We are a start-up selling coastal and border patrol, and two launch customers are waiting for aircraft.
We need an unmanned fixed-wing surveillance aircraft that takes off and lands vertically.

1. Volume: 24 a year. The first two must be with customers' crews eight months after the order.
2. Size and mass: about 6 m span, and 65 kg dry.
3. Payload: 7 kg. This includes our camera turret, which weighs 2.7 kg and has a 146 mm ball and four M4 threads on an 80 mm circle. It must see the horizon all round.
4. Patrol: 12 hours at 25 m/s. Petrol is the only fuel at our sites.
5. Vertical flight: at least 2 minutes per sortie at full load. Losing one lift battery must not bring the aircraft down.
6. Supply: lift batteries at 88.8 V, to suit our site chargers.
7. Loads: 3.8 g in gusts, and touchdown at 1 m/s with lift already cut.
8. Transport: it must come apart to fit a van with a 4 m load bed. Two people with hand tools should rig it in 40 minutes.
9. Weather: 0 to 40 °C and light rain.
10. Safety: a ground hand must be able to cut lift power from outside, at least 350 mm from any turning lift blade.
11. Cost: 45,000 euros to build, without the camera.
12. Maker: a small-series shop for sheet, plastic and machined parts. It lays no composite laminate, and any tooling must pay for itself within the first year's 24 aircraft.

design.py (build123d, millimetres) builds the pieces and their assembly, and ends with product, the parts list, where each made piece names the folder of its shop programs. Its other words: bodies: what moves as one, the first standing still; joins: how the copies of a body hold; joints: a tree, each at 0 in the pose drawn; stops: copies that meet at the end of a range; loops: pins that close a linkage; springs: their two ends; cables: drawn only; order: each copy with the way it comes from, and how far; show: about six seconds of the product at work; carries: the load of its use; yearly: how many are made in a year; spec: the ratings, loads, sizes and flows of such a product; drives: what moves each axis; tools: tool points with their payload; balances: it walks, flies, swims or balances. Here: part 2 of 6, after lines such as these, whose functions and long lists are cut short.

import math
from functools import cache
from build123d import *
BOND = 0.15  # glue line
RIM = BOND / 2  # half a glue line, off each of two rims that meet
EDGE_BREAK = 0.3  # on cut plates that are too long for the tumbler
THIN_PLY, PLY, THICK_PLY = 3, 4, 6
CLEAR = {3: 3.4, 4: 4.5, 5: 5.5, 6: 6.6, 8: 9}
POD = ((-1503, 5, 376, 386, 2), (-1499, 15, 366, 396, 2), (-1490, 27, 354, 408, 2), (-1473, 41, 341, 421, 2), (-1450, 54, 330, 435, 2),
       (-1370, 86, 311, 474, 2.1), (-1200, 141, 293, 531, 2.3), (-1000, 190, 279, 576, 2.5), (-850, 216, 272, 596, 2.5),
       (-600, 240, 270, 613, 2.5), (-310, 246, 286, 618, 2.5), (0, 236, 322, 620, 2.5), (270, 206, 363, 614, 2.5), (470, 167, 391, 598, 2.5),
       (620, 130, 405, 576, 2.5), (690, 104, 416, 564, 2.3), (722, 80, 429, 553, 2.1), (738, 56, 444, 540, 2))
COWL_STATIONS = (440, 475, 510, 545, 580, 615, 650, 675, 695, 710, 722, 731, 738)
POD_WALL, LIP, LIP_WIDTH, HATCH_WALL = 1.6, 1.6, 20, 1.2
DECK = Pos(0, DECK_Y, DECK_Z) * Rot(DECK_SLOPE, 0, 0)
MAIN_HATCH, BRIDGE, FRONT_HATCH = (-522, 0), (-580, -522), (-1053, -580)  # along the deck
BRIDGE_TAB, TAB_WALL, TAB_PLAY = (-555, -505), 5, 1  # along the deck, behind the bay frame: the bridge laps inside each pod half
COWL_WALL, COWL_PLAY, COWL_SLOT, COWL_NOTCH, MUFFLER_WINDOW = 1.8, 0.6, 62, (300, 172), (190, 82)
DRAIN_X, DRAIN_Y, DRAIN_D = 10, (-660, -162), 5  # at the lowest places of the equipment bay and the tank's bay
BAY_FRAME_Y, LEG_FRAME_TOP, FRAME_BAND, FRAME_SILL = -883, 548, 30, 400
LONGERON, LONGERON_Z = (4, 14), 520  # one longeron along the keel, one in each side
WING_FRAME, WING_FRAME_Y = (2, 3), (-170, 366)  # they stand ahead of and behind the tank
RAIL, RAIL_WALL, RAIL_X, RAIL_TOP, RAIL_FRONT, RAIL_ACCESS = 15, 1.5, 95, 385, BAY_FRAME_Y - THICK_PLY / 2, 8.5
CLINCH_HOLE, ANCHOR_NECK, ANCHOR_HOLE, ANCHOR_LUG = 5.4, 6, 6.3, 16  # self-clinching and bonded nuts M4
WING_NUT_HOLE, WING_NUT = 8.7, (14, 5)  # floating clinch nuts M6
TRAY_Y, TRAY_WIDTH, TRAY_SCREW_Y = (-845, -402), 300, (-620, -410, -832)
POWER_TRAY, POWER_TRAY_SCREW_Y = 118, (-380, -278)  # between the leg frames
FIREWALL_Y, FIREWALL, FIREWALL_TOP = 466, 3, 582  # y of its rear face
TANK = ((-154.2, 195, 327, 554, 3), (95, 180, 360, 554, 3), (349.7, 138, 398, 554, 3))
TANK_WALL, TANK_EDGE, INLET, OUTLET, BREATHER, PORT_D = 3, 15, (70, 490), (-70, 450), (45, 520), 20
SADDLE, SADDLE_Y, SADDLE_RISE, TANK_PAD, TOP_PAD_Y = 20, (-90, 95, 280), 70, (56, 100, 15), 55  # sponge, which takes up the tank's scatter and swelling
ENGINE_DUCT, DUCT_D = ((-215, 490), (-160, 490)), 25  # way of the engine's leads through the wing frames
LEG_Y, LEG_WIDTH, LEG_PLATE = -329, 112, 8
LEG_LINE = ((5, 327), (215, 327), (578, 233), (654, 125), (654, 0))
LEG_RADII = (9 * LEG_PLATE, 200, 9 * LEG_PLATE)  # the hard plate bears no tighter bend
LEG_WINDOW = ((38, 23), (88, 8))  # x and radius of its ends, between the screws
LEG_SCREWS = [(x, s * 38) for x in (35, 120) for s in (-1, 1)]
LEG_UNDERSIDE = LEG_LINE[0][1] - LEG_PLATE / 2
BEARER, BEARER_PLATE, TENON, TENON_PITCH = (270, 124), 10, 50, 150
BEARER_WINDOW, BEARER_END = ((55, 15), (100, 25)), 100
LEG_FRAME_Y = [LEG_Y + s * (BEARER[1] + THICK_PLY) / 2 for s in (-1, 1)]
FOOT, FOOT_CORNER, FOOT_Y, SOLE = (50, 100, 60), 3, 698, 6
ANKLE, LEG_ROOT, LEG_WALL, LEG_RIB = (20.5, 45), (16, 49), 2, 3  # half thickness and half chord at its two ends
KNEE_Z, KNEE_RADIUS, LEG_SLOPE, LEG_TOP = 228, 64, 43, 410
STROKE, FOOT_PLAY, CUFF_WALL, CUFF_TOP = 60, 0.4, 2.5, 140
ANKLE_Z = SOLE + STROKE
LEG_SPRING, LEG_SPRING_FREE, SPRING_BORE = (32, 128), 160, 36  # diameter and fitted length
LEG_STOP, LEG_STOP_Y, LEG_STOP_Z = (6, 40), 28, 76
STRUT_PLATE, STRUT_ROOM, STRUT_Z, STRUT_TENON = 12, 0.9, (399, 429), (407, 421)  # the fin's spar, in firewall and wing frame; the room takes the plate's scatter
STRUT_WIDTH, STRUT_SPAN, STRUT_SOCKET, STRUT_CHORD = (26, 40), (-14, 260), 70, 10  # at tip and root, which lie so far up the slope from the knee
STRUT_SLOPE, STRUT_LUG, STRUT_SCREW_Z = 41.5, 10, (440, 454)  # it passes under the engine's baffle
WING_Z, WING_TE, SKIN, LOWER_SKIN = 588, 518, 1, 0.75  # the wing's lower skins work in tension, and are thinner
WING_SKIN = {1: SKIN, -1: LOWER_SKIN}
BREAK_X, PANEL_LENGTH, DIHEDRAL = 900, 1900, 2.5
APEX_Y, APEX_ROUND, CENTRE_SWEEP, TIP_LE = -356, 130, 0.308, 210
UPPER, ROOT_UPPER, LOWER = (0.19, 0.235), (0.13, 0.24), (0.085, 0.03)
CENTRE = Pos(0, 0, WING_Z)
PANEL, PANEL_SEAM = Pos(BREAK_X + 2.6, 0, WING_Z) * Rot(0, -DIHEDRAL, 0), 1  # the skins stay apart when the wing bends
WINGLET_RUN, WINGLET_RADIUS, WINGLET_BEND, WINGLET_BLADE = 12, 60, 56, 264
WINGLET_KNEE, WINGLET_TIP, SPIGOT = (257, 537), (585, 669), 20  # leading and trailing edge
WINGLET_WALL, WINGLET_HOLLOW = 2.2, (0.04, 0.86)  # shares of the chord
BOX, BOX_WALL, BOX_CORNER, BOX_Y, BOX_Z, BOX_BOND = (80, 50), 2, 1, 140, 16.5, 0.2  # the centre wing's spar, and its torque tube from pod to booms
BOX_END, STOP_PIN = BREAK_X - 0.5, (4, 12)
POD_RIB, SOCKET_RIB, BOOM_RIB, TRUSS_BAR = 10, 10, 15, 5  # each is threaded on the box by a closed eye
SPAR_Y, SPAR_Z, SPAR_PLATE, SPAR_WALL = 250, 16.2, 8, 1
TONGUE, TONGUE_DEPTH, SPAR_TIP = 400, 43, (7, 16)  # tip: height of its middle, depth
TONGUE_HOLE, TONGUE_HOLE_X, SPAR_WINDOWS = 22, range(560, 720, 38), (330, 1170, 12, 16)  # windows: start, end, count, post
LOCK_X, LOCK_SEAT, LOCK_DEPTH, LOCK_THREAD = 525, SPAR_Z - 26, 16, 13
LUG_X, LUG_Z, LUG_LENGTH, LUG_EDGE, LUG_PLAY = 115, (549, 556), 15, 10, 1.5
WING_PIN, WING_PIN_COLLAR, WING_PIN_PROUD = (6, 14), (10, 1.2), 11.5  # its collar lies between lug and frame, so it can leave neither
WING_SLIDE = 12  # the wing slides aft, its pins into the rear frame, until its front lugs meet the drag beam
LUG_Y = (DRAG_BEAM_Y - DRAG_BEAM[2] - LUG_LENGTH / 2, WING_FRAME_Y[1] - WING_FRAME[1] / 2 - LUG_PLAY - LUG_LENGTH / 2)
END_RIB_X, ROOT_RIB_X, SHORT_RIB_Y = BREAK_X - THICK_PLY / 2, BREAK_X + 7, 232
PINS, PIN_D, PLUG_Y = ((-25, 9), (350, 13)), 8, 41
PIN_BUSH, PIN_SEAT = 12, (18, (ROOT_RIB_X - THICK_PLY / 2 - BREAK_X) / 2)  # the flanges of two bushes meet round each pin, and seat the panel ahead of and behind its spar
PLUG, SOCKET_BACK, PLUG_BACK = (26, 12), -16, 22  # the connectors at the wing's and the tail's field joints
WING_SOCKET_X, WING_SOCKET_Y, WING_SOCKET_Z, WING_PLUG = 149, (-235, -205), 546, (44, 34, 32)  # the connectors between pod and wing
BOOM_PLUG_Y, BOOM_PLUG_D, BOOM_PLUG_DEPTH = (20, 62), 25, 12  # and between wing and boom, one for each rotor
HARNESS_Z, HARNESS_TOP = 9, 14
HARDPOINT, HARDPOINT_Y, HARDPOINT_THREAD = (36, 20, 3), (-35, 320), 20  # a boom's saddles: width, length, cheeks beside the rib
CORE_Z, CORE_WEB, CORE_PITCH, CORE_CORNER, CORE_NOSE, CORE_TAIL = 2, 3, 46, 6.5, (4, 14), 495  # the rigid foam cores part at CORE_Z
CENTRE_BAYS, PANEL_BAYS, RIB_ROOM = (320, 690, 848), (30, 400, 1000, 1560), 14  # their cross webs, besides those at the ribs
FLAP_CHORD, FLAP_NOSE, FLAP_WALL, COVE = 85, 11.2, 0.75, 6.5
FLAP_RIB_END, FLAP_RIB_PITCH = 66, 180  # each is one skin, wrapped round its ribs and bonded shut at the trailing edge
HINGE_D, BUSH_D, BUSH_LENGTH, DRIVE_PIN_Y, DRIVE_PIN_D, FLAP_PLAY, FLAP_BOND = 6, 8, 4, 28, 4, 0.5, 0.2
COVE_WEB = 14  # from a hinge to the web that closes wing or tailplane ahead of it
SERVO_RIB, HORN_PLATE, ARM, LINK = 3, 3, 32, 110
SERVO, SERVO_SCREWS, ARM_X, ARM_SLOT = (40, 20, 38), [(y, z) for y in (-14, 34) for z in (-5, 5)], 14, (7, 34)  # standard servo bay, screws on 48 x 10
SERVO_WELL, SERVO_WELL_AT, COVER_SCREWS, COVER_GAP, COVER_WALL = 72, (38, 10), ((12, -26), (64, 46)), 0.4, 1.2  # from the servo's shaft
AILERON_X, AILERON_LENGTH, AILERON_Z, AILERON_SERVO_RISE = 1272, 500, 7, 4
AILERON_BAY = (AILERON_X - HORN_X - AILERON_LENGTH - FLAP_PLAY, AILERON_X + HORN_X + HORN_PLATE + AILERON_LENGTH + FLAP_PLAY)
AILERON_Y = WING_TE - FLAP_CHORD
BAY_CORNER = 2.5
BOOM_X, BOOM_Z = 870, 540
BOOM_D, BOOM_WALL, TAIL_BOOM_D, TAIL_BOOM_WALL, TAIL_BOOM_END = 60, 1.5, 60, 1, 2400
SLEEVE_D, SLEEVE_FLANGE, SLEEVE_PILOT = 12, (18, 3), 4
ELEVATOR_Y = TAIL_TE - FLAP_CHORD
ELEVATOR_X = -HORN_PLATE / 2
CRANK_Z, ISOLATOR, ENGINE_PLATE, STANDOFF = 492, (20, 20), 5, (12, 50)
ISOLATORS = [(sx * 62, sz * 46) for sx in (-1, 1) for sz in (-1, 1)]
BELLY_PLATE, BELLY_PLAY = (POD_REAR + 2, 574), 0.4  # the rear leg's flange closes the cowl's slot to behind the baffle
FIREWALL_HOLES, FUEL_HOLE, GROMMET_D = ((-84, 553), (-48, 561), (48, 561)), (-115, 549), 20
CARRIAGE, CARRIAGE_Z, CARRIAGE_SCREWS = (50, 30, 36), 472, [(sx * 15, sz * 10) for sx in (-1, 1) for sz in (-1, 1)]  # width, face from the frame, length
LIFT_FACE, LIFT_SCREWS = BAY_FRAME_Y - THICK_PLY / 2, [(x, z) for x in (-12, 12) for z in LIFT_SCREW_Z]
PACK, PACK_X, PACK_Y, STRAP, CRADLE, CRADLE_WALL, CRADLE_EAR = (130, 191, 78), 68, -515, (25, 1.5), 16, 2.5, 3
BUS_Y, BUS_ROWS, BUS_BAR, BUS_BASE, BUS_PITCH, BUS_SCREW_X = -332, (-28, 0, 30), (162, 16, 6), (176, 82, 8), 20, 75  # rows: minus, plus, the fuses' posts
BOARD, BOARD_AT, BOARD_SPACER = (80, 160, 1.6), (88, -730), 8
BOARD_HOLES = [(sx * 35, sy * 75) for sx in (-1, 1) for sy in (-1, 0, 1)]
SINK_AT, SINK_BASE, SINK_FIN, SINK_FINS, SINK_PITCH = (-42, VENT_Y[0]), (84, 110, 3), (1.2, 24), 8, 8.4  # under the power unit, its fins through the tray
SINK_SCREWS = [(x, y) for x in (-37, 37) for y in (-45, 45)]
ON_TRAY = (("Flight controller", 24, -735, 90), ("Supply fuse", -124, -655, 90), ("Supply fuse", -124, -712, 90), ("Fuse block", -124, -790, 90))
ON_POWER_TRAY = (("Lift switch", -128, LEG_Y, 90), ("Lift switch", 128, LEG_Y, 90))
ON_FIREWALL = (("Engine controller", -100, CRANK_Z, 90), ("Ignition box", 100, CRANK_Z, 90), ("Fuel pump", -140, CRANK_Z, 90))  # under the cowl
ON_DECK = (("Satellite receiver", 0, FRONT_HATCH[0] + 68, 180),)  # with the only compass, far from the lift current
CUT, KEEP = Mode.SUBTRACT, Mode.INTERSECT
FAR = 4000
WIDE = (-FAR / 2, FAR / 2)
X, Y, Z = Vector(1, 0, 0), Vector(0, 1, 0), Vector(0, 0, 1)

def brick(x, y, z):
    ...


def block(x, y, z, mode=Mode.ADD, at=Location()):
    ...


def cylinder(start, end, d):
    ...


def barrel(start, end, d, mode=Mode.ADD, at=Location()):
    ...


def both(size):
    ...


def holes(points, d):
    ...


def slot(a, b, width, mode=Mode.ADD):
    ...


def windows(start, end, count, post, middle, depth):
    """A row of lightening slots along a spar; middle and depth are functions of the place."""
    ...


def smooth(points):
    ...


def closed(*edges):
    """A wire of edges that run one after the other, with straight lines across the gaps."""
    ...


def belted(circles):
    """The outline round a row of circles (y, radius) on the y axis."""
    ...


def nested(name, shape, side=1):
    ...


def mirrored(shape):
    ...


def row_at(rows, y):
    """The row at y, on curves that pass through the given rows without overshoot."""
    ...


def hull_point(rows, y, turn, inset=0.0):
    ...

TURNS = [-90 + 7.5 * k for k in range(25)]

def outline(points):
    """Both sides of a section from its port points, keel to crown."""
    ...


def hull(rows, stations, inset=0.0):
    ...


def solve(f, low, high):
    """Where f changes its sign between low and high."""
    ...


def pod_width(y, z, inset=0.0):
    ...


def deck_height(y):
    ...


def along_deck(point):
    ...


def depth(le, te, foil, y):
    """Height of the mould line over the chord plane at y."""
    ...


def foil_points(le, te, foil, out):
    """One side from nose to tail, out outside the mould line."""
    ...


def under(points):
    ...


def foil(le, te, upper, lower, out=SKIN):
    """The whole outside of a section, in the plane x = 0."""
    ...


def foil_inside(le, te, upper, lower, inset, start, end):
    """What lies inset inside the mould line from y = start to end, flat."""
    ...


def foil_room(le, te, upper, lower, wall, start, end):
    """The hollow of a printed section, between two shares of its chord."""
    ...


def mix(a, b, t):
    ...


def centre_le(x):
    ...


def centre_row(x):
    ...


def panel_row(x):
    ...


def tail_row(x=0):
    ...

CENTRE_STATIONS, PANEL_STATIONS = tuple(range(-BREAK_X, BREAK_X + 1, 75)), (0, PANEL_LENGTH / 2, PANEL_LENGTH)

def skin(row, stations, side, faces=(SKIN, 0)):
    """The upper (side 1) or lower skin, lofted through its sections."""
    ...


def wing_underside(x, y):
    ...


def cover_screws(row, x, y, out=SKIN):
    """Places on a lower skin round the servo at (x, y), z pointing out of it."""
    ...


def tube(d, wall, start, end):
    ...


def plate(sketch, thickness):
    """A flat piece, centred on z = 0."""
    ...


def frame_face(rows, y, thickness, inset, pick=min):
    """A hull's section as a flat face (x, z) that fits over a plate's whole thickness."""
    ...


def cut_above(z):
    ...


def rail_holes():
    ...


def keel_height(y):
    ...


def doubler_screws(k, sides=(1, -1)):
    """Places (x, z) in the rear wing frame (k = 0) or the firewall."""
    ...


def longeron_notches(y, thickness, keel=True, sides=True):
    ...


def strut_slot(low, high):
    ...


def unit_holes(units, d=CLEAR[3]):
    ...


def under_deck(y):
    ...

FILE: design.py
@cache
def make_leg_frame(k):
    y = LEG_FRAME_Y[k]
    with BuildSketch() as opening:
        add(frame_face(POD, y, THICK_PLY, FRAME_BAND))
        with Locations((0, FRAME_SILL)):
            Rectangle(FAR, FAR, align=(Align.CENTER, Align.MIN), mode=KEEP)
    with BuildSketch() as frame:
        add(frame_face(POD, y, THICK_PLY, POD_WALL + BOND))
        cut_above(LEG_FRAME_TOP if k else under_deck(y))
        add(opening.sketch, mode=CUT)
        rail_holes()
        longeron_notches(y, THICK_PLY)
        with Locations(*[(x, LEG_UNDERSIDE - BEARER_PLATE / 2) for x in both(TENON_PITCH)]):
            Rectangle(TENON + 0.2, BEARER_PLATE + 0.2, mode=CUT)
        slot((-45, 362), (45, 362), 40, CUT)
        holes([(-155, 366), (155, 366)], 36)
    return plate(frame.sketch, THICK_PLY)


@cache
def make_wing_frame(k):  # the front one is a closed wall between the tank's bay and the electrics
    y, thickness = WING_FRAME_Y[k], WING_FRAME[k]
    with BuildSketch() as frame:
        add(frame_face(POD, y, thickness, POD_WALL + BOND))
        cut_above(min(wing_underside(0, y + s) for s in both(2 * WING_SLIDE)) - 0.5)
        longeron_notches(y, thickness)
        holes([ENGINE_DUCT[k]], DUCT_D if k else GROMMET_D)
        if k:
            holes([(LUG_X, LUG_Z[1])], WING_PIN[0] + 0.1)
            slot((-LUG_X - 1, LUG_Z[1]), (-LUG_X + 1, LUG_Z[1]), WING_PIN[0] + 0.2, CUT)
            strut_slot(*STRUT_TENON)
            holes(doubler_screws(0), CLEAR[4])
            for side in (1, -1):
                slot((side * INLET[0], 468), (side * (INLET[0] + 18), 468), 92, CUT)
            slot((-68, 550), (68, 550), 34, CUT)
        else:
            holes([(x, LUG_Z[0]) for x in both(2 * LUG_X)], WING_NUT_HOLE)
    return plate(frame.sketch, thickness)


@cache
def make_tank_saddle(k):
    y = SADDLE_Y[k]
    with BuildSketch() as saddle:
        add(frame_face(POD, y, SADDLE, POD_WALL + BOND))
        add(frame_face(TANK, y, 0, 0), mode=CUT)
        cut_above(row_at(TANK, y)[1] + SADDLE_RISE)
        with Locations((0, keel_height(y + SADDLE / 2) + LONGERON[1] + 0.5)):  # over the longeron, with room for spills to pass
            Rectangle(2 * DRAIN_X, 40, align=(Align.CENTER, Align.MAX), mode=CUT)
    return plate(saddle.sketch, SADDLE)


@cache
def make_tank_pad():
    with BuildSketch() as pad:
        RectangleRounded(*TANK_PAD[:2], 5)
    return plate(pad.sketch, TANK_PAD[2])


@cache
def make_firewall():
    y = FIREWALL_Y - FIREWALL / 2
    with BuildSketch() as wall:
        add(frame_face(POD, y, FIREWALL, POD_WALL + BOND))
        cut_above(FIREWALL_TOP)
        longeron_notches(y, FIREWALL, keel=False)
        strut_slot(*STRUT_Z)
        holes(doubler_screws(1), CLEAR[4])
        holes([(0, z) for z in STRUT_SCREW_Z], CLINCH_HOLE)
        holes([(x, CRANK_Z + z) for x, z in ISOLATORS], CLEAR[6])
        holes([*FIREWALL_HOLES, FUEL_HOLE], GROMMET_D)
        unit_holes(ON_FIREWALL, 3)
    return plate(wall.sketch, FIREWALL)


def deck_edge(start, end, inset):
    """Points (x, along the deck) of the deck's port edge."""
    width = lambda v: min(pod_width(p.Y, p.Z, POD_WALL + BOND) for p in ((DECK * Pos(0, v, z)).position for z in (0, -PLY)))
    return [Vector(width(v) - inset, v) for v in (start + (end - start) * k / 16 for k in range(17))]


@cache
def make_deck_frame():
    with BuildSketch() as deck:
        add(Face(outline(deck_edge(FRONT_HATCH[0] + 28, 10, 0))))
        add(Face(outline(deck_edge(FRONT_HATCH[0] + 100, BRIDGE[0] - 8, 24))), mode=CUT)
        add(Face(outline(deck_edge(BRIDGE[1] + 4, 20, 24))), mode=CUT)
        a, *_, b = deck_edge(BRIDGE_TAB[0] - TAB_PLAY, BRIDGE_TAB[1] + TAB_PLAY, TAB_WALL + TAB_PLAY)
        for side in (1, -1):  # for the bridge's tabs
            Polygon(*[(side * p.X, p.Y) for p in (a, a + (LIP_WIDTH, 0), b + (LIP_WIDTH, 0), b)][::side], align=None, mode=CUT)
        with Locations((0, along_deck((0, LIFT_FACE + 2, deck_height(LIFT_FACE))))):  # for the turret's lift
            RectangleRounded(CARRIAGE[0] + 6, 2 * CARRIAGE[1], 3, align=(Align.CENTER, Align.MAX), mode=CUT)
        unit_holes(ON_DECK)
    return plate(deck.sketch, PLY)


RAIL_REAR = LEG_FRAME_Y[1] + THICK_PLY / 2
RAIL_HOLES = [(y, CLINCH_HOLE) for y in TRAY_SCREW_Y + POWER_TRAY_SCREW_Y]


@cache
def make_payload_rail():
    with BuildPart() as rail:
        with BuildSketch(Plane.XZ.offset(-RAIL_FRONT)):
            Rectangle(RAIL, RAIL)
            Rectangle(RAIL - 2 * RAIL_WALL, RAIL - 2 * RAIL_WALL, mode=CUT)
        extrude(amount=RAIL_FRONT - RAIL_REAR)
        for y, d in RAIL_HOLES:  # the nuts bear on the top wall alone
            barrel((0, y, 0), (0, y, RAIL), d, CUT)
            barrel((0, y, 0), (0, y, -RAIL), RAIL_ACCESS, CUT)
    return rail.part


BUS_BASE_SCREWS = [(x, sum(BUS_ROWS[:2]) / 2) for x in both(110)]
FAN_LEAD_HOLE = (SINK_AT[0] - 20, SINK_AT[1] - 85)


@cache
def make_equipment_tray():
    with BuildSketch() as tray:
        with Locations((0, sum(TRAY_Y) / 2)):
            RectangleRounded(TRAY_WIDTH, TRAY_Y[1] - TRAY_Y[0], 10)
        with Locations(*[(x, PACK_Y + y) for x in both(2 * PACK_X) for y in both(PACK[1] + STRAP[1])]):
            SlotOverall(STRAP[0] + 6, 4, mode=CUT)
        with Locations((0, PACK_Y)):
            RectangleRounded(2 * RAIL_X - 50, PACK[1] - 50, 10, mode=CUT)
        with Locations(SINK_AT):
            Rectangle(SINK_FINS * SINK_PITCH - 5, SINK_BASE[1] + 2, mode=CUT)
        holes([(SINK_AT[0] + x, SINK_AT[1] + y) for x, y in SINK_SCREWS], CLEAR[3])
        holes([FAN_LEAD_HOLE], 16)
        slot(*[(BOARD_AT[0], BOARD_AT[1] + y) for y in both(BOARD[1] / 2)], BOARD[0] - 30, CUT)
        holes([(x, y) for x in both(2 * RAIL_X) for y in TRAY_SCREW_Y], CLEAR[4])
        holes([(BOARD_AT[0] + x, BOARD_AT[1] + y) for x, y in BOARD_HOLES], CLEAR[3])
        unit_holes(ON_TRAY)
    return plate(tray.sketch, PLY)


@cache
def make_power_tray():
    with BuildSketch() as tray:
        with Locations((0, LEG_Y)):
            RectangleRounded(TRAY_WIDTH, POWER_TRAY, 10)
        holes([(x, y) for x in both(2 * RAIL_X) for y in POWER_TRAY_SCREW_Y] + [(x, BUS_Y + y) for x, y in BUS_BASE_SCREWS], CLEAR[4])
        unit_holes(ON_POWER_TRAY)
        slot(*[(x, LEG_Y + 16) for x in both(RAIL_X)], 40, CUT)
    return plate(tray.sketch, PLY)


@cache
def make_battery_cradle():  # a fence round both packs, under four of the tray's screws
    width, length = PACK[0] + 1, PACK[1] + 2 * STRAP[1] + 2
    ears = [(x, y - PACK_Y) for x in both(2 * RAIL_X) for y in TRAY_SCREW_Y[:2]]
    with BuildPart() as cradle:
        with BuildSketch():
            for x, y in ears:
                slot((x, y), (x, math.copysign(length / 2, y)), 12)
            holes(ears, CLEAR[4])
        extrude(amount=CRADLE_EAR)
        with BuildSketch():
            RectangleRounded(2 * (PACK_X + CRADLE_WALL) + width, length + 2 * CRADLE_WALL, CRADLE_WALL)
        extrude(amount=CRADLE)
        with BuildSketch():
            with Locations(*[(x, 0) for x in both(2 * PACK_X)]):
                Rectangle(width, PACK[1] + 1)
                Rectangle(STRAP[0] + 6, length)
        extrude(amount=CRADLE, mode=CUT)
    return cradle.part


TANK_PORTS = ((BREATHER, TANK[0][0]), (INLET, TANK[-1][0]), (OUTLET, TANK[-1][0]))


@cache
def tank_body(inset):
    front, rear, radius = TANK[0][0] + TANK_EDGE, TANK[-1][0] - TANK_EDGE, TANK_EDGE - inset
    edge = lambda y, way, a: Pos(0, way * radius * math.sin(a), 0) * outline([hull_point(TANK, y, t, TANK_EDGE - radius * math.cos(a)) for t in TURNS])
    with BuildPart() as tank:
        add(hull(TANK, tuple(front + (rear - front) * k / 10 for k in range(11)), inset))
        for y, way in ((front, -1), (rear, 1)):
            add(Solid.make_loft([edge(y, way, math.radians(a)) for a in range(0, 91, 15)]))
    return tank.part


@cache
def make_fuel_tank():  # 27 litres under its air space; it lifts out once the wing is off
    with BuildPart() as tank:
        add(tank_body(0))
        add(tank_body(TANK_WALL), mode=CUT)
        for (x, z), y in TANK_PORTS:
            barrel((x, y - 5, z), (x, y + 5, z), PORT_D, CUT)
    return tank.part


# ---- Legs

def leg_window():
    return Rot(0, 0, -90) * belted(LEG_WINDOW)


@cache
def make_front_leg():
    with BuildPart() as leg:
        with BuildSketch(Plane.XZ):
            with BuildLine() as middle:
                FilletPolyline(*LEG_LINE, radius=[r + LEG_PLATE / 2 for r in LEG_RADII])
            trace(line_width=LEG_PLATE)
        extrude(amount=LEG_WIDTH / 2, both=True)
        chamfer(leg.edges().filter_by(Plane.XZ) + leg.faces().sort_by(Axis.Z)[0].edges().filter_by(Axis.Y), EDGE_BREAK)
        for x, y in LEG_SCREWS:
            barrel((x, y, LEG_UNDERSIDE - 1), (x, y, LEG_UNDERSIDE + LEG_PLATE + 1), CLEAR[6], CUT)
        extrude(Pos(0, 0, LEG_UNDERSIDE) * leg_window(), amount=LEG_PLATE, dir=Z, mode=CUT)
    return leg.part


BEARER_SCREWS = [(s * x, y) for x, y in LEG_SCREWS for s in (-1, 1)]


@cache
def make_leg_bearer():
    with BuildSketch() as bearer:
        Rectangle(BEARER[0], BEARER_END)
        Rectangle(TENON_PITCH + TENON + 2 * BEARER_PLATE, BEARER[1])
        with Locations(*[(x, 0) for x in both(TENON_PITCH)]):
            Rectangle(TENON, BEARER[1] + 2 * THICK_PLY)
        slot((-BEARER_WINDOW[0][0], 0), (BEARER_WINDOW[0][0], 0), 2 * BEARER_WINDOW[0][1], CUT)
        add([Rot(0, 0, turn) * belted(BEARER_WINDOW) for turn in (90, -90)], mode=CUT)
        holes(BEARER_SCREWS, 6)
    return plate(bearer.sketch, BEARER_PLATE)


SLOPE = Pos(FOOT_Y, KNEE_Z) * Rot(0, 0, 180 - STRUT_SLOPE)  # in the strut's flat: x runs from the knee up the slope, y down and forward


def strut_width(s):
    return mix(STRUT_WIDTH[:1], STRUT_WIDTH[1:], (s - STRUT_SPAN[0]) / (STRUT_SPAN[1] - STRUT_SPAN[0]))[0]


def strut_edge(s, side, out=0.0):
    """A place (y, z) on the strut's lower (side 1) or upper edge."""
    return (SLOPE * Pos(s, side * (strut_width(s) / 2 + out))).position


def strut_blade(end, out):
    """The strut's sloping part up to a place along it, grown all round."""
    corners = [strut_edge(s, side, out) for s, side in ((STRUT_SPAN[0] - out, 1), (end, 1), (end, -1), (STRUT_SPAN[0] - out, -1))]
    return Solid.extrude(Plane.YZ.offset(-STRUT_PLATE / 2 - out) * Face(Wire.make_polygon(corners)), X * (STRUT_PLATE + 2 * out))


@cache
def strut_blank():
    (low, high), tip, lug = STRUT_Z, WING_FRAME_Y[1] - WING_FRAME[1] / 2 - 2, STRUT_SCREW_Z[1] + 8
    heel, shoulder = (tuple(strut_edge(solve(lambda s: strut_edge(s, side).Y - z, 0, 400), side))[:2] for side, z in ((1, low), (-1, high)))
    toe = [tuple(strut_edge(STRUT_SPAN[0], side))[:2] for side in (1, -1)]
    with BuildSketch() as flat:
        Polygon((tip, STRUT_TENON[0] + 1), (tip + 1, STRUT_TENON[0]), (tip + 20, STRUT_TENON[0]), (FIREWALL_Y - 16, low), heel, *toe, shoulder,
                (FIREWALL_Y + STRUT_LUG, high), (FIREWALL_Y + STRUT_LUG, lug), (FIREWALL_Y, lug), (FIREWALL_Y, high),
                (FIREWALL_Y - 16, high), (tip + 20, STRUT_TENON[1]), (tip + 1, STRUT_TENON[1]), (tip, STRUT_TENON[1] - 1), align=None)
        for corners, radius in (((heel, shoulder), 15), (toe, 3)):
            fillet([v for v in flat.vertices() if any(math.dist(p, (v.X, v.Y)) < 0.01 for p in corners)], radius)
        with BuildSketch(mode=Mode.PRIVATE) as lightening:
            Rectangle(FAR, FAR)
            windows(STRUT_SOCKET, STRUT_SPAN[1] - 25, 3, STRUT_CHORD, lambda s: 0, lambda s: strut_width(s) - 2 * STRUT_CHORD)
        add([SLOPE * Face(wire) for wire in lightening.face().inner_wires()], mode=CUT)
    return plate(flat.sketch, STRUT_PLATE)


@cache
def make_rear_leg_strut():  # slides through the firewall into the rear wing frame
    with BuildPart() as strut:
        add(strut_blank())
        chamfer(strut.edges().filter_by(Plane.XY), EDGE_BREAK)
        for z in STRUT_SCREW_Z:
            barrel((FIREWALL_Y, z, 0), (FIREWALL_Y + STRUT_LUG, z, 0), CLEAR[4], CUT)
    return strut.part


LEG_TURN = math.radians(90 - LEG_SLOPE)
KNEE_START = KNEE_Z - KNEE_RADIUS * math.tan(LEG_TURN / 2)


def leg_section(z, inset):
    """The rear leg's outline at a height; the inset is square to its leading edge."""
    rise = max(z - KNEE_START, 0)
    turn = min(math.asin(min(rise / KNEE_RADIUS, 1)), LEG_TURN)
    y = FOOT_Y - KNEE_RADIUS * (1 - math.cos(turn)) - (rise - KNEE_RADIUS * math.sin(turn)) * math.tan(turn)
    share = rise / (LEG_TOP - KNEE_START)
    thick, chord = mix(ANKLE, LEG_ROOT, share * share * (3 - 2 * share))
    return Wire([Edge.make_ellipse(chord - inset / math.cos(turn), thick - inset, Plane((0, y, z), Y, Z))])


@cache
def leg_body(inset):
    with BuildPart() as body:
        add(Solid.make_loft([leg_section(KNEE_START + (LEG_TOP - KNEE_START) * k / 16, inset) for k in range(17)]))
        extrude(Face(leg_section(KNEE_START, inset)), amount=KNEE_START - ANKLE_Z, dir=-Z)
    return body.part


@cache
def make_rear_leg_fin():  # bonded on its strut; its upright end guides the foot
    seat, belly = SOLE + LEG_SPRING[1], lambda out: hull(POD, COWL_STATIONS, -COWL_PLAY - out)
    with BuildPart() as room:
        add(leg_body(LEG_WALL))
        add(belly(COWL_WALL + LEG_WALL), mode=CUT)
        barrel((0, FOOT_Y, 0), (0, FOOT_Y, seat + 2 * LEG_RIB), SPRING_BORE + 2 * LEG_WALL + 2, CUT)
        block(WIDE, [FOOT_Y + y for y in both(LEG_RIB)], (seat, KNEE_Z), CUT)
        block(both(LEG_RIB), [FOOT_Y + y for y in both(SPRING_BORE)], (seat, KNEE_Z), CUT)
        block((0, STRUT_SOCKET), both(LEG_RIB), WIDE, CUT, Plane.YZ.location * SLOPE)
        add(strut_blade(STRUT_SOCKET, BOND + LEG_RIB), mode=CUT)
        block(WIDE, WIDE, (0, LEG_STOP_Z + LEG_RIB), CUT)
    with BuildPart() as fin:
        add(leg_body(0))
        chamfer(fin.faces().sort_by(Axis.Z)[0].edges(), 0.8)
        add(belly(COWL_WALL) & brick(both(COWL_SLOT - 2 * BELLY_PLAY), BELLY_PLATE, (0, LEG_TOP + 10)))
        add(belly(0), mode=CUT)
        add(room.part, mode=CUT)
        add(strut_blade(STRUT_SPAN[1] + 40, BOND), mode=CUT)
        barrel((0, FOOT_Y, 0), (0, FOOT_Y, seat), SPRING_BORE, CUT)
        with BuildSketch(Plane.YZ):
            for y in both(2 * LEG_STOP_Y):
                slot((FOOT_Y + y, LEG_STOP_Z + FOOT_PLAY), (FOOT_Y + y, LEG_STOP_Z + STROKE + 1), LEG_STOP[0] + 2 * FOOT_PLAY)
        extrude(amount=FOOT[0], both=True, mode=CUT)
    return fin.part


@cache
def make_rear_foot():
    bore = [half + FOOT_PLAY for half in ANKLE]
    with BuildPart() as foot:
        with BuildSketch():
            RectangleRounded(*FOOT[:2], FOOT_CORNER)
        extrude(amount=FOOT[2])
        chamfer(foot.edges().filter_by(Plane.XY), 1)
        with BuildSketch(Plane.XY.offset(FOOT[2])):  # its cuff
            Ellipse(*(half + CUFF_WALL for half in bore))
        extrude(amount=CUFF_TOP - FOOT[2])
        for y in both(2 * LEG_STOP_Y):
            barrel((-LEG_STOP[1] / 2 - 1, y, LEG_STOP_Z), (LEG_STOP[1] / 2 + 1, y, LEG_STOP_Z), 2 * LEG_STOP[0] + 1)
        with BuildSketch(Plane.XY.offset(SOLE)):
            Ellipse(*bore)
        extrude(amount=CUFF_TOP, mode=CUT)
        with BuildSketch(Plane.XY.offset(SOLE)):
            RectangleRounded(*(size - 2 * CUFF_WALL for size in FOOT[:2]), 1)
        extrude(amount=FOOT[2] - SOLE - 2 * CUFF_WALL, mode=CUT)
        barrel((0, 0, SOLE), (0, 0, 2 * SOLE), SPRING_BORE - 0.6)  # the spring's cup, and a drain
        barrel((0, 0, SOLE), (0, 0, 2 * SOLE), LEG_SPRING[0] + 0.4, CUT)
        barrel((0, LEG_STOP_Y, 0), (0, LEG_STOP_Y, SOLE), 4, CUT)
        for y in both(2 * LEG_STOP_Y):
            barrel((-FOOT[0], y, LEG_STOP_Z), (FOOT[0], y, LEG_STOP_Z), LEG_STOP[0], CUT)
    return foot.part

# ---- Centre wing

# Windows in the lower skin for lugs, saddles and sockets: x, y, width, length
SKIN_WINDOWS = [(s * x, y, w + 3, l + 3) for s in (-1, 1) for x, y, w, l in (
    *[(LUG_X, y, POD_RIB, LUG_LENGTH) for y in LUG_Y], *[(BOOM_X, y, *HARDPOINT[:2]) for y in HARDPOINT_Y],
    (BOOM_X, sum(BOOM_PLUG_Y) / 2, BOOM_PLUG_D + 3, BOOM_PLUG_Y[1] - BOOM_PLUG_Y[0] + BOOM_PLUG_D + 3),
    (WING_SOCKET_X, sum(WING_SOCKET_Y) / 2, WING_PLUG[0], WING_SOCKET_Y[1] - WING_SOCKET_Y[0]))]
SKIN_HOLES = [(x, SPAR_Y, 10) for x in both(2 * LOCK_X)]


@cache
def make_centre_skin(side):
    with BuildPart() as piece:
        add(skin(centre_row, CENTRE_STATIONS, side, (WING_SKIN[side], 0)))
        if side < 0:
            with BuildSketch():
                for x, y, w, l in SKIN_WINDOWS:
                    with Locations((x, y)):
                        RectangleRounded(w, l, BAY_CORNER)
                for x, y, d in SKIN_HOLES:
                    with Locations((x, y)):
                        Circle(d / 2)
            extrude(amount=-40, mode=CUT)
    return piece.part


RIB_SEATS = ((LUG_X, POD_RIB), (LOCK_X, SOCKET_RIB), (BOOM_X, BOOM_RIB))
STOP_PIN_X = [x - (thickness + STOP_PIN[0]) / 2 for x, thickness in RIB_SEATS]  # each rib is pushed on as far as its pin
BOX_FACES = [BOX_Y + y for y in both(BOX[0] + 2 * BOX_BOND)]


@cache
def make_box_spar():
    with BuildPart() as spar:
        with BuildSketch(Plane.YZ):
            RectangleRounded(*BOX, BOX_CORNER)
            Rectangle(*(v - 2 * BOX_WALL for v in BOX), mode=CUT)
        extrude(amount=BOX_END, both=True)
        for x in STOP_PIN_X:
            for side in (1, -1):
                barrel((side * x, 0, 0), (side * x, -BOX[0], 0), STOP_PIN[0], CUT)
    return spar.part


def rib_blank(row, start=None, end=None, rise=0):
    le, te = row[:2]
    add(Pos(0, rise) * Face(foil_inside(*row, BOND, start or le + 7, end or te - 22)))


def rib_windows(row, *spans):
    le, te, upper, lower = row
    middle = lambda y: (depth(le, te, upper, y) - depth(le, te, lower, y)) / 2
    for a, b in spans:
        h = min(depth(le, te, upper, y) + depth(le, te, lower, y) for y in (a + 8, b - 8)) - 16
        if b - a > h + 4 and h > 7:
            slot((a + h / 2, middle(a + h / 2)), (b - h / 2, middle(b - h / 2)), h, CUT)


def rib_slot(y, z, width, height):
    with Locations((y, z)):
        Rectangle(width + 0.3, height + 0.3, mode=CUT)


def box_eye():
    with Locations((BOX_Y, BOX_Z)):
        RectangleRounded(*(v + 2 * BOX_BOND for v in BOX), BOX_CORNER, mode=CUT)


def tongue_slot():
    rib_slot(SPAR_Y, SPAR_Z, SPAR_PLATE + 0.1, TONGUE_DEPTH)


def patch(y, z, mode=Mode.ADD):
    Polygon(*[(y[a], z[b]) for a, b in ((0, 0), (1, 0), (1, 1), (0, 1))], align=None, mode=mode)


def truss(row, start, end, count):
    """Three-cornered windows that leave a rib two chords and a zigzag of bars."""
    le, te, *foils = row
    node = lambda k, low: Vector(y := start + (end - start) * k / count, (1 - 2 * low) * (depth(le, te, foils[low], y) - TRUSS_BAR / 2))
    nodes = [node(0, 1)] + [node(k, k % 2) for k in range(count + 1)] + [node(count, 1 - count % 2)]
    for corners in zip(nodes, nodes[1:], nodes[2:]):
        with BuildSketch(mode=Mode.PRIVATE) as window:
            add(Face(Wire.make_polygon(corners)))
            offset(amount=-TRUSS_BAR / 2)
            fillet(window.vertices(), 3)
        add(window.sketch, mode=CUT)


@cache
def make_pod_rib():  # hangs the pod on the box, and carries the wing's socket on its nose
    row, ends = centre_row(LUG_X + POD_RIB / 2), (LUG_Y[0] - LUG_LENGTH / 2, LUG_Y[1] + LUG_LENGTH / 2)
    with BuildSketch() as flat:
        rib_blank(row, *ends)
        patch((WING_SOCKET_Y[0], ends[0] + 1), (-HARNESS_Z, HARNESS_TOP))
        for y, z in zip(LUG_Y, LUG_Z):
            patch([y + s for s in both(LUG_LENGTH)], (z - LUG_EDGE - WING_Z, 0))
        box_eye()
        truss(row, LUG_Y[0] + LUG_LENGTH / 2, BOX_FACES[0] - TRUSS_BAR, 4)
        truss(row, BOX_FACES[1] + TRUSS_BAR, LUG_Y[1] - LUG_LENGTH / 2, 3)
    with BuildPart() as rib:
        extrude(flat.sketch, amount=POD_RIB / 2, both=True, dir=(0, 0, 1))
        for y, z, d in zip(LUG_Y, LUG_Z, (CLEAR[6], WING_PIN[0])):
            barrel((y - LUG_LENGTH, z - WING_Z, 0), (y + LUG_LENGTH, z - WING_Z, 0), d, CUT)
    return rib.part


SOCKET_RIB_Y = (BOX_FACES[0] - 10, SPAR_Y + 14)


@cache
def make_socket_rib():  # closes round the tip of a panel's tongue
    row = centre_row(LOCK_X + SOCKET_RIB / 2)
    with BuildSketch() as flat:
        rib_blank(row, *SOCKET_RIB_Y)
        box_eye()
        tongue_slot()
        patch((SPAR_Y - 6, SOCKET_RIB_Y[1] + 1), (-WING_Z, LOCK_SEAT), CUT)
        rib_windows(row, (BOX_FACES[1] + 9, SPAR_Y - 12))
    with BuildPart() as rib:
        extrude(flat.sketch, amount=SOCKET_RIB / 2, both=True, dir=(0, 0, 1))
        barrel((SPAR_Y, LOCK_SEAT, 0), (SPAR_Y, SPAR_Z, 0), CLEAR[4], CUT)
    return rib.part


BOOM_SEAT = BOOM_Z + BOOM_D / 2 + SLEEVE_PILOT - WING_Z
WEB_HOLE, WEB_HOLE_Y = 34, 212  # between box and tongue


@cache
def make_boom_rib():  # both threads for a boom in one piece, which closes round the root of a panel's tongue
    row, ends = centre_row(BOOM_X + BOOM_RIB / 2), (HARDPOINT_Y[0] - HARDPOINT[1] / 2, HARDPOINT_Y[1] + HARDPOINT[1] / 2)
    with BuildSketch() as flat:
        rib_blank(row, *ends)
        for y in HARDPOINT_Y:
            patch([y + s for s in both(HARDPOINT[1])], (BOOM_SEAT, 0))
        for y in BOOM_PLUG_Y:
            patch([y + s for s in both(BOOM_PLUG_D + 2 * BOND)], (-WING_Z, HARNESS_TOP + BOND), CUT)
        box_eye()
        tongue_slot()
        slot((SPAR_Y, SPAR_Z - TONGUE_DEPTH / 4), (SPAR_Y, SPAR_Z + TONGUE_DEPTH / 4), BOOM_RIB, CUT)  # the tongue bears only at its edges
        holes([(PLUG_Y, HARNESS_Z)], 8)
        holes([(HARDPOINT_Y[0] + 25, 4)], 20)
        holes([(WEB_HOLE_Y, BOX_Z)], WEB_HOLE)
        rib_windows(row, (SPAR_Y + 16, HARDPOINT_Y[1] - 12))
    with BuildPart() as rib:
        extrude(flat.sketch, amount=BOOM_RIB / 2, both=True, dir=(0, 0, 1))
        for y in HARDPOINT_Y:
            barrel((y, BOOM_SEAT, 0), (y, BOOM_SEAT + HARDPOINT_THREAD, 0), 8, CUT)
            barrel((y, BOOM_SEAT, 0), (y, BOX[1], 0), 6.8, CUT)
    return rib.part


WING_PIN_PROFILE = [(WING_PIN[0] / 2 - 0.5, -WING_PIN[1]), (WING_PIN[0] / 2 - 0.02, 0.5 - WING_PIN[1]), (WING_PIN[0] / 2 - 0.02, 0), (WING_PIN_COLLAR[0] / 2, 0),
                    (WING_PIN_COLLAR[0] / 2, WING_PIN_COLLAR[1]), (WING_PIN[0] / 2, WING_PIN_COLLAR[1]), (WING_PIN[0] / 2, WING_PIN_PROUD - 2), (WING_PIN[0] / 2 - 1, WING_PIN_PROUD)]


@cache
def make_wing_pin():
    with BuildPart() as pin:
        turned([(0, -WING_PIN[1]), *WING_PIN_PROFILE, (0, WING_PIN_PROUD)])
    return pin.part


PIN_BUSH_PROFILE = [(PIN_BUSH / 2 - 0.4, -THICK_PLY), (PIN_BUSH / 2, 0.4 - THICK_PLY), (PIN_BUSH / 2, 0), (PIN_SEAT[0] / 2, 0), (PIN_SEAT[0] / 2, PIN_SEAT[1])]
PIN_BORE, PIN_LEAD_IN = PIN_D + 0.1, 0.5


@cache
def make_pin_bush():
    r = PIN_BORE / 2
    with BuildPart() as bush:
        turned(PIN_BUSH_PROFILE + [(r + PIN_LEAD_IN, PIN_SEAT[1]), (r, PIN_SEAT[1] - PIN_LEAD_IN), (r, -THICK_PLY)])
    return bush.part


def break_holes():
    holes(PINS, PIN_BUSH + 0.2)
    rib_slot(PLUG_Y, HARNESS_Z, *PLUG)


@cache
def make_end_rib():
    with BuildSketch() as rib:
        rib_blank(centre_row(BREAK_X))
        box_eye()
        rib_slot(SPAR_Y, SPAR_Z, SPAR_PLATE + 1, TONGUE_DEPTH + 1)
        break_holes()
    return plate(rib.sketch, THICK_PLY)


@cache
def make_boom_saddle():  # sits on the tube round the crush sleeve, with its cheeks either side of the boom rib
    width, length, cheek = HARDPOINT
    seat = BOOM_D / 2 + SLEEVE_PILOT
    with BuildPart() as piece:
        with BuildSketch():
            patch(both(width), (20, seat + cheek))
            patch(both(BOOM_RIB + 2 * BOND), (seat, FAR), CUT)
            Circle(BOOM_D / 2, mode=CUT)
        extrude(amount=length / 2, both=True)
        barrel((0, 0, 0), (0, seat, 0), SLEEVE_D, CUT)
    return piece.part


# ---- Wing cores: two halves of rigid foam, routed to a grid of webs that hold the skins every 46 and back the seam at the nose

def rounded(corners, radius=CORE_CORNER):
    with BuildSketch(mode=Mode.PRIVATE) as shape:
        add(Face(Wire.make_polygon(corners)))
        fillet(shape.vertices(), radius)
    return shape.face()


def bay(x, y, radius=CORE_CORNER):
    return rounded([(x[a], y[b]) for a, b in ((0, 0), (1, 0), (1, 1), (0, 1))], radius)


def cells(start, end, front, rear):
    """Windows side by side between two cross webs; front is their limit at each x, or a number."""
    ends = (start + CORE_WEB / 2, end - CORE_WEB / 2)
    fronts = [front(x) if callable(front) else front for x in ends]
    count = math.ceil((rear + CORE_WEB - min(fronts)) / CORE_PITCH)
    corner = lambda i, k, less=0: (ends[i], fronts[i] + (rear + CORE_WEB - fronts[i]) * k / count - less)
    return [rounded([corner(0, k), corner(1, k), corner(1, k + 1, CORE_WEB), corner(0, k + 1, CORE_WEB)]) for k in range(count)]


def rib_room(x, y, room=RIB_ROOM):
    return bay((x - room, x + room), y)


@cache
def centre_plan():
    """The centre wing's port side; its cores meet web to web in the middle."""
    beside = lambda x: (x - RIB_ROOM - CORE_WEB / 2, x + RIB_ROOM + CORE_WEB / 2)
    (inner, outer), end = CENTRE_BAYS[:2], CENTRE_BAYS[2]
    nose = lambda x: centre_le(x) + CORE_NOSE[1]
    rows = ((nose, BOX_FACES[0] - CORE_WEB), (BOX_FACES[0] + CORE_WEB, BOX_FACES[1] - CORE_WEB), (BOX_FACES[1] + CORE_WEB, CORE_TAIL - CORE_WEB))
    windows = lambda *spans: [cell for span in spans for row in rows for cell in cells(*span, *row)]
    side = windows((RIM + CORE_WEB / 2, beside(LUG_X)[0]), (beside(LUG_X)[1], inner), (inner, beside(LOCK_X)[0]), (beside(LOCK_X)[1], outer), (outer, end - CORE_WEB / 2))
    for x, front, rear in ((LUG_X, WING_SOCKET_Y[0] - 8, LUG_Y[1] + 15), (LOCK_X, SOCKET_RIB_Y[0] - 8, SOCKET_RIB_Y[1] + 8)):
        side += [rib_room(x, (front, rear))] + cells(*beside(x), nose, front - CORE_WEB) + cells(*beside(x), rear + CORE_WEB, CORE_TAIL - CORE_WEB)
    with BuildSketch() as plan:
        edge = smooth([(x, centre_le(x) + CORE_NOSE[0]) for x in (RIM + (end - RIM) * k / 24 for k in range(25))])
        add(Face(closed(edge, Edge.make_line((end, CORE_TAIL), (RIM, CORE_TAIL)))))
        add(side, mode=CUT)
    return plan.face()


def centre_pockets(side):
    """What is routed out of a core's flat face: outline, and the height of its floor."""
    end, lane = CENTRE_BAYS[2] + 10, [WING_SOCKET_X + s for s in both(WING_PLUG[0] + 16)]
    pockets = [(bay((-10, end), BOX_FACES), BOX_Z + side * (BOX[1] / 2 + BOX_BOND))]
    pockets += [(bay((BREAK_X - TONGUE - 10, end), [SPAR_Y + s for s in both(14)]), SPAR_Z + side * (TONGUE_DEPTH / 2 + 0.5))]
    if side < 0:
        return pockets + [(bay((LUG_X, lane[1]), (WING_SOCKET_Y[0] - 5, WING_SOCKET_Y[1] + 5)), -BOX[1] / 2)]
    front, rear, nose = BOOM_PLUG_Y[0] - 10, BOOM_PLUG_Y[1] + 10, WING_SOCKET_Y[0] - 5
    leads = rounded([(LUG_X, nose), (lane[1], nose), (lane[1], front - 20), (lane[1] + 20, front), (end, front), (end, rear), (LUG_X, rear)])
    return pockets + [(leads, HARNESS_TOP + 0.5)]


def core_surface(row, stations, side):
    """The room under one skin, less the glue line."""
    sections = []
    for x in stations:
        le, te, *foils = row(x)
        line = foil_points(le, te, foils[side < 0], -BOND)
        ends = [Vector(p.X, -10) for p in (line[-1], line[0])]
        if side < 0:
            line, ends = under(line), under(ends)
        sections.append(Plane.YZ.offset(x) * closed(smooth(line), Edge.make_line(*ends)))
    return Solid.make_loft(sections)


def keep_webs(plan, side):
    add(Solid.extrude(Pos(0, 0, CORE_Z + side * RIM) * plan, Z * (2 * side * BOX[1])), mode=KEEP)


@cache
def make_centre_core(side, hand):
    if hand < 0:
        return mirrored(make_centre_core(side, 1))
    with BuildPart() as core:
        add(core_surface(centre_row, CENTRE_STATIONS, side))
        for face, floor in centre_pockets(side):
            extrude(Pos(0, 0, floor) * face, amount=2 * BOX[1], dir=(0, 0, -side), mode=CUT)
        keep_webs(centre_plan(), side)
    return core.part


# ---- Outer panels

def servo_y(rise):
    return -math.sqrt(LINK**2 - rise**2)


AILERON_DROOP = math.degrees(math.atan2(AILERON_Z, FLAP_CHORD))
AILERON_SERVO, ELEVATOR_SERVO = (panel_row, AILERON_X, AILERON_Y + servo_y(AILERON_SERVO_RISE)), (tail_row, ELEVATOR_X, ELEVATOR_Y - LINK)


def well_middle(row, x, y):
    return x + SERVO_WELL_AT[0], y + SERVO_WELL_AT[1]


def servo_well(servo):
    """The opening in a lower skin by which a servo is changed, and the holes for its cover's nuts."""
    barrel((*well_middle(*servo), -40), (*well_middle(*servo), 0), SERVO_WELL, CUT)
    add([place * cylinder((0, 0, -3), (0, 0, 2), ANCHOR_HOLE) for place in cover_screws(*servo)], mode=CUT)


@cache
def make_servo_cover(servo, hand=1):
    row, x, y = servo
    with BuildPart() as cover:
        add(skin(row, (x - 10, x + 90), -1, (SKIN + COVER_GAP + COVER_WALL, SKIN + COVER_GAP)))
        with BuildSketch():
            with Locations(well_middle(*servo)):
                Circle(SERVO_WELL / 2 + 4)
            slot(*[(x + a, y + b) for a, b in COVER_SCREWS], 14)
            with Locations((x + ARM_X, y)):
                SlotOverall(ARM_SLOT[1], ARM_SLOT[0], rotation=90, mode=CUT)
        extrude(amount=-40, mode=KEEP)
        for place in cover_screws(*servo):
            barrel((0, 0, -1), (0, 0, 4), CLEAR[4], CUT, place)
    return cover.part if hand > 0 else mirrored(cover.part)


@cache
def make_panel_skin(side, hand):
    if hand < 0:
        return mirrored(make_panel_skin(side, 1))
    with BuildPart() as piece:
        add(skin(panel_row, (PANEL_SEAM, PANEL_LENGTH), side, (WING_SKIN[side], 0)))
        with BuildSketch():
            with Locations((sum(AILERON_BAY) / 2, AILERON_Y - COVE)):
                RectangleRounded(AILERON_BAY[1] - AILERON_BAY[0] + 0.6, 200, BAY_CORNER, align=(Align.CENTER, Align.MIN))
        extrude(amount=60, both=True, mode=CUT)
        if side < 0:
            servo_well(AILERON_SERVO)
    return piece.part


SPAR_LENGTH = AILERON_BAY[1] + 10


def spar_section(x):
    """Height of the panel spar's middle, and its depth."""
    return mix((SPAR_Z, TONGUE_DEPTH), SPAR_TIP, max(x - 15, 0) / (SPAR_LENGTH - 15))


TONGUE_PLACE = PANEL.inverse() * CENTRE  # the tongue lies level in the centre wing


def tongue(x, z):
    """A place (x, z) of a panel, given from the middle line of its tongue in the centre wing."""
    place = (TONGUE_PLACE * Pos(x, 0, SPAR_Z + z)).position
    return place.X, place.Z


def spar_edge(side):
    """Root and tip (x, z) of the panel spar's upper (side 1) or lower edge."""
    return [tongue(ROOT_RIB_X + 8, side * TONGUE_DEPTH / 2), (SPAR_LENGTH, SPAR_TIP[0] + side * SPAR_TIP[1] / 2)]


@cache
def make_panel_spar():
    half, tip = TONGUE_DEPTH / 2, BREAK_X - TONGUE
    with BuildSketch() as flat:
        Polygon(tongue(tip, 4 - half), tongue(tip + 12, -half), *spar_edge(-1), *spar_edge(1)[::-1], tongue(tip + 12, half), tongue(tip, half - 4), align=None)
        windows(*SPAR_WINDOWS, lambda x: spar_section(x)[0], lambda x: spar_section(x)[1] - 18)
        holes([tongue(x, 0) for x in TONGUE_HOLE_X], TONGUE_HOLE)  # only where the moment is under three fifths of that at the boom rib
    with BuildPart() as spar:
        extrude(flat.sketch, amount=SPAR_PLATE / 2, both=True, dir=(0, 0, 1))
        for deep, d in ((LOCK_THREAD, 4), (LOCK_DEPTH, 3.3)):
            barrel((*tongue(LOCK_X, -half - 1), 0), (*tongue(LOCK_X, deep - half), 0), d, CUT)
    return spar.part


def panel_rib_blank(x, thickness, start=None, end=None):
    """A rib with its way for the spar."""
    row = panel_row(x + thickness / 2)
    rib_blank(row, start, end)
    middle, deep = spar_section(x - thickness / 2)
    rib_slot(SPAR_Y, middle - 0.3 * (1 - x / SPAR_LENGTH), SPAR_PLATE, deep + 0.4)
    return row


@cache
def make_root_rib():
    row = panel_row(12)
    with BuildSketch() as rib:
        rib_blank(row, rise=0.25)
        rib_slot(SPAR_Y, SPAR_Z, SPAR_PLATE, TONGUE_DEPTH)
        break_holes()
        rib_windows(row, (75, 145), (160, 230))
    return plate(rib.sketch, THICK_PLY)


HINGE_RIB_X = (AILERON_BAY[0] - PLY / 2, AILERON_BAY[1] + PLY / 2)


@cache
def make_hinge_rib(k):
    with BuildSketch() as rib:
        row = panel_rib_blank(HINGE_RIB_X[k], PLY, None if k else SHORT_RIB_Y)
        rib_windows(row, (272, 380))
        holes([(AILERON_Y, AILERON_Z)], BUSH_D + 0.1)
    return plate(rib.sketch, PLY)


AILERON_WEB_Y = AILERON_Y - COVE_WEB
AILERON_WEBS = ((AILERON_BAY[0], AILERON_X - SERVO_RIB / 2), (AILERON_X + SERVO_RIB / 2, AILERON_BAY[1]))


@cache
def make_aileron_web(k):  # closes the wing's torsion box ahead of the aileron
    start, end = AILERON_WEBS[k][0] + BOND, AILERON_WEBS[k][1] - BOND
    edge = lambda foil, side: [(x, side * (depth(*panel_row(x)[:2], foil, AILERON_WEB_Y) - RIM)) for x in (start + (end - start) * j / 4 for j in range(5))]
    return plate(Face(closed(smooth(edge(UPPER, 1)), smooth(edge(LOWER, -1)[::-1]))), THIN_PLY)


SPAR_FACES = [SPAR_Y + y for y in both(SPAR_PLATE + 2 * BOND)]
SERVO_BAY = (AILERON_X + SERVO_WELL_AT[0] - SERVO_WELL - 2, AILERON_X + SERVO_WELL_AT[0] + SERVO_WELL / 2 + 10)
LEAD_CROSSING = (1125, 215)  # where the aileron's lead turns through a window of the spar


@cache
def panel_plan():
    root, inner, middle, outer = PANEL_BAYS
    hinge_rib, end, room, half = HINGE_RIB_X[0], AILERON_BAY[1] - BOND, RIB_ROOM / 2 + 1, CORE_WEB / 2
    nose, rear = lambda x: panel_row(x)[0] + CORE_NOSE[1], AILERON_WEB_Y - THIN_PLY - BOND
    ahead, behind, tip = SPAR_FACES[0] - CORE_WEB, SPAR_FACES[1] + CORE_WEB, SHORT_RIB_Y - 8
    windows = []
    for start, stop, tail in ((root + half, inner, CORE_TAIL), (inner, hinge_rib - room - half, CORE_TAIL), (hinge_rib + room + half, middle, rear), (middle, SERVO_BAY[0] - half, rear),
                              (SERVO_BAY[1] + half, outer, rear), (outer, end - half, rear)):
        windows += cells(start, stop, nose, ahead) + cells(start, stop, behind, tail - CORE_WEB)
    windows += cells(hinge_rib - room - half, hinge_rib + room + half, nose, tip - CORE_WEB) + cells(SERVO_BAY[0] - half, SERVO_BAY[1] + half, nose, tip - CORE_WEB)
    with BuildSketch() as plan:
        Polygon(*[(x, panel_row(x)[0] + CORE_NOSE[0]) for x in (root, end)], (end, rear), (hinge_rib, rear), (hinge_rib, CORE_TAIL), (root, CORE_TAIL), align=None)
        add(windows + [rib_room(x, (tip, WING_TE), room) for x in (hinge_rib, AILERON_X)] + [bay(SERVO_BAY, (behind + 20, rear - 24))], mode=CUT)
    return plan.face()


def lead_groove():
    """The middle line of the groove for the aileron's lead."""
    return [(PANEL_BAYS[0] - 10, PLUG_Y), LEAD_CROSSING, (LEAD_CROSSING[0], well_middle(*AILERON_SERVO)[1]), (SERVO_BAY[0] + 10, well_middle(*AILERON_SERVO)[1])]


def spar_groove(side):
    """Both ends (x, z) of the floor that lies on the spar's edge."""
    return [(x, z + side * BOND) for x, z in spar_edge(side)]


@cache
def make_panel_core(side, hand):
    if hand < 0:
        return mirrored(make_panel_core(side, 1))
    with BuildPart() as core:
        add(core_surface(panel_row, PANEL_STATIONS, side))
        ends = spar_groove(side)
        extrude(Plane.XZ.offset(-SPAR_FACES[0]) * Face(Wire.make_polygon(ends + [(x, CORE_Z - 5 * side) for x, _ in ends[::-1]])), amount=SPAR_FACES[1] - SPAR_FACES[0], dir=(0, 1, 0), mode=CUT)
        if side > 0:
            with BuildSketch(Plane.XY.offset(HARNESS_TOP)):
                for a, b in zip(lead_groove(), lead_groove()[1:]):
                    slot(a, b, SPAR_PLATE)
            extrude(amount=-HARNESS_TOP, mode=CUT)
        keep_webs(panel_plan(), side)
    return core.part


def servo_screws(y, z, rise):
    return [(y + servo_y(rise) + dy, z + rise + dz) for dy, dz in SERVO_SCREWS]


def servo_seat(y, z, rise):
    """The hinge's ear at (y, z), and the servo's window and screws ahead of it."""
    slot((y - 22, z), (y, z), 15)
    holes([(y, z)], BUSH_D + 0.1)
    rib_slot(y + servo_y(rise) + 10, z + rise, *SERVO[:2])
    holes(servo_screws(y, z, rise), 3)


@cache
def make_aileron_servo_rib():
    with BuildSketch() as rib:
        panel_rib_blank(AILERON_X, SERVO_RIB, SHORT_RIB_Y, AILERON_WEB_Y)
        servo_seat(AILERON_Y, AILERON_Z, AILERON_SERVO_RISE)
    return plate(rib.sketch, SERVO_RIB)


@cache
def winglet_shape():
    arc = WINGLET_RADIUS * math.radians(WINGLET_BEND)
    knee = WINGLET_RUN + arc

    def place(t):
        turn = math.degrees(min(max(t - WINGLET_RUN, 0), arc) / WINGLET_RADIUS)
        return Pos(min(t, WINGLET_RUN), 0, WINGLET_RADIUS) * Rot(0, -turn, 0) * Pos(max(t - knee, 0), 0, -WINGLET_RADIUS)

    def row(t):
        if t > knee:
            return *mix(WINGLET_KNEE, WINGLET_TIP, (t - knee) / WINGLET_BLADE), UPPER, LOWER
        le, share = panel_row(PANEL_LENGTH + t)[0], (t / knee) ** 2
        return le + (WINGLET_KNEE[0] - panel_row(PANEL_LENGTH + knee)[0]) * share, WING_TE + (WINGLET_KNEE[1] - WING_TE) * share, UPPER, LOWER

    bend = [0.2 + (knee - 0.2) * k / 8 for k in range(9)]
    tip = panel_row(PANEL_LENGTH)
    with BuildPart() as winglet:
        add(Solid.make_loft([place(t) * foil(*row(t)) for t in bend]))
        add(Solid.make_loft([place(t) * foil(*row(t)) for t in (knee, knee + WINGLET_BLADE)], True))
        extrude(Face(Plane.YZ.offset(1) * foil_inside(*tip, BOND, TIP_LE + 8, WING_TE - 35)), amount=SPIGOT + 1, dir=(-1, 0, 0))
        walls = [(t, SKIN + BOND + WINGLET_WALL) for t in (-SPIGOT - 1, 3)] + [(t, WINGLET_WALL) for t in (*bend[1:], knee + 0.95 * WINGLET_BLADE)]
        rooms = [place(t) * foil_room(*row(max(t, 0)), wall, *WINGLET_HOLLOW) for t, wall in walls]
        add(Solid.make_loft(rooms, True), mode=CUT)
    return winglet.part


@cache
def make_winglet(hand):
    return nested("winglet", winglet_shape(), hand)


# ---- Control surfaces: x along the hinge

FLAP_INSIDE = FLAP_NOSE - FLAP_WALL
FLAP_FLANK = math.sqrt(FLAP_CHORD**2 + FLAP_BOND**2 - FLAP_INSIDE**2)  # from the nose's arc to the trailing edge
FLAP_TAPER = math.degrees(math.atan2(FLAP_INSIDE, FLAP_FLANK) - math.atan2(FLAP_BOND, FLAP_CHORD))


def flap_side(radius, length, side):
    """Both ends of a flank that leaves the nose at that radius."""
    return [Vector(y, side * radius).rotate(Axis.Z, -side * FLAP_TAPER) for y in (0, length)]


def flap_line(radius, length):
    """Round the nose, from one flank's end to the other's."""
    (a, b), (c, d) = (flap_side(radius, length, side) for side in (1, -1))
    return [Edge.make_line(b, a), Edge.make_three_point_arc(a, (-radius, 0), c), Edge.make_line(c, d)]


@cache
def make_surface(length):
    with BuildPart() as surface:
        section = closed(*flap_line(FLAP_NOSE, FLAP_FLANK), *[edge.reversed() for edge in flap_line(FLAP_INSIDE, FLAP_FLANK)[::-1]])
        extrude(Plane.YZ * Face(section), amount=length, dir=X)
    return surface.part


@cache
def make_surface_rib():
    with BuildSketch() as rib:
        add(Face(closed(*flap_line(FLAP_INSIDE - BOND, FLAP_RIB_END))))
        holes([(0, 0)], HINGE_D + FLAP_BOND)
        holes([(DRIVE_PIN_Y, 0)], DRIVE_PIN_D + FLAP_BOND)
    return plate(rib.sketch, THICK_PLY)


def surface_ribs(length):
    """Their places along a control surface, one flush with each end."""
    bays = math.ceil(length / FLAP_RIB_PITCH)
    return [THICK_PLY / 2 + (length - THICK_PLY) * k / bays for k in range(bays + 1)]


@cache
def make_hinge_rod(start, end):
    return tube(HINGE_D, SPAR_WALL, start, end)


@cache
def make_horn():
    with BuildSketch() as horn:
        slot((0, 0), (DRIVE_PIN_Y, 0), 13)
        slot((16, -2), (0, -ARM), 10)
        holes([(0, 0)], HINGE_D + 0.1)
        holes([(DRIVE_PIN_Y, 0)], DRIVE_PIN_D + 0.1)
        holes([(0, -ARM)], 3)
    return plate(horn.sketch, HORN_PLATE)


# ---- Booms: y along them from the aircraft's datum; the housings lie with x up

def housing_stations(start, end):
    count = round((end - start) / 18)
    return tuple(start + (end - start) * k / count for k in range(count + 1))
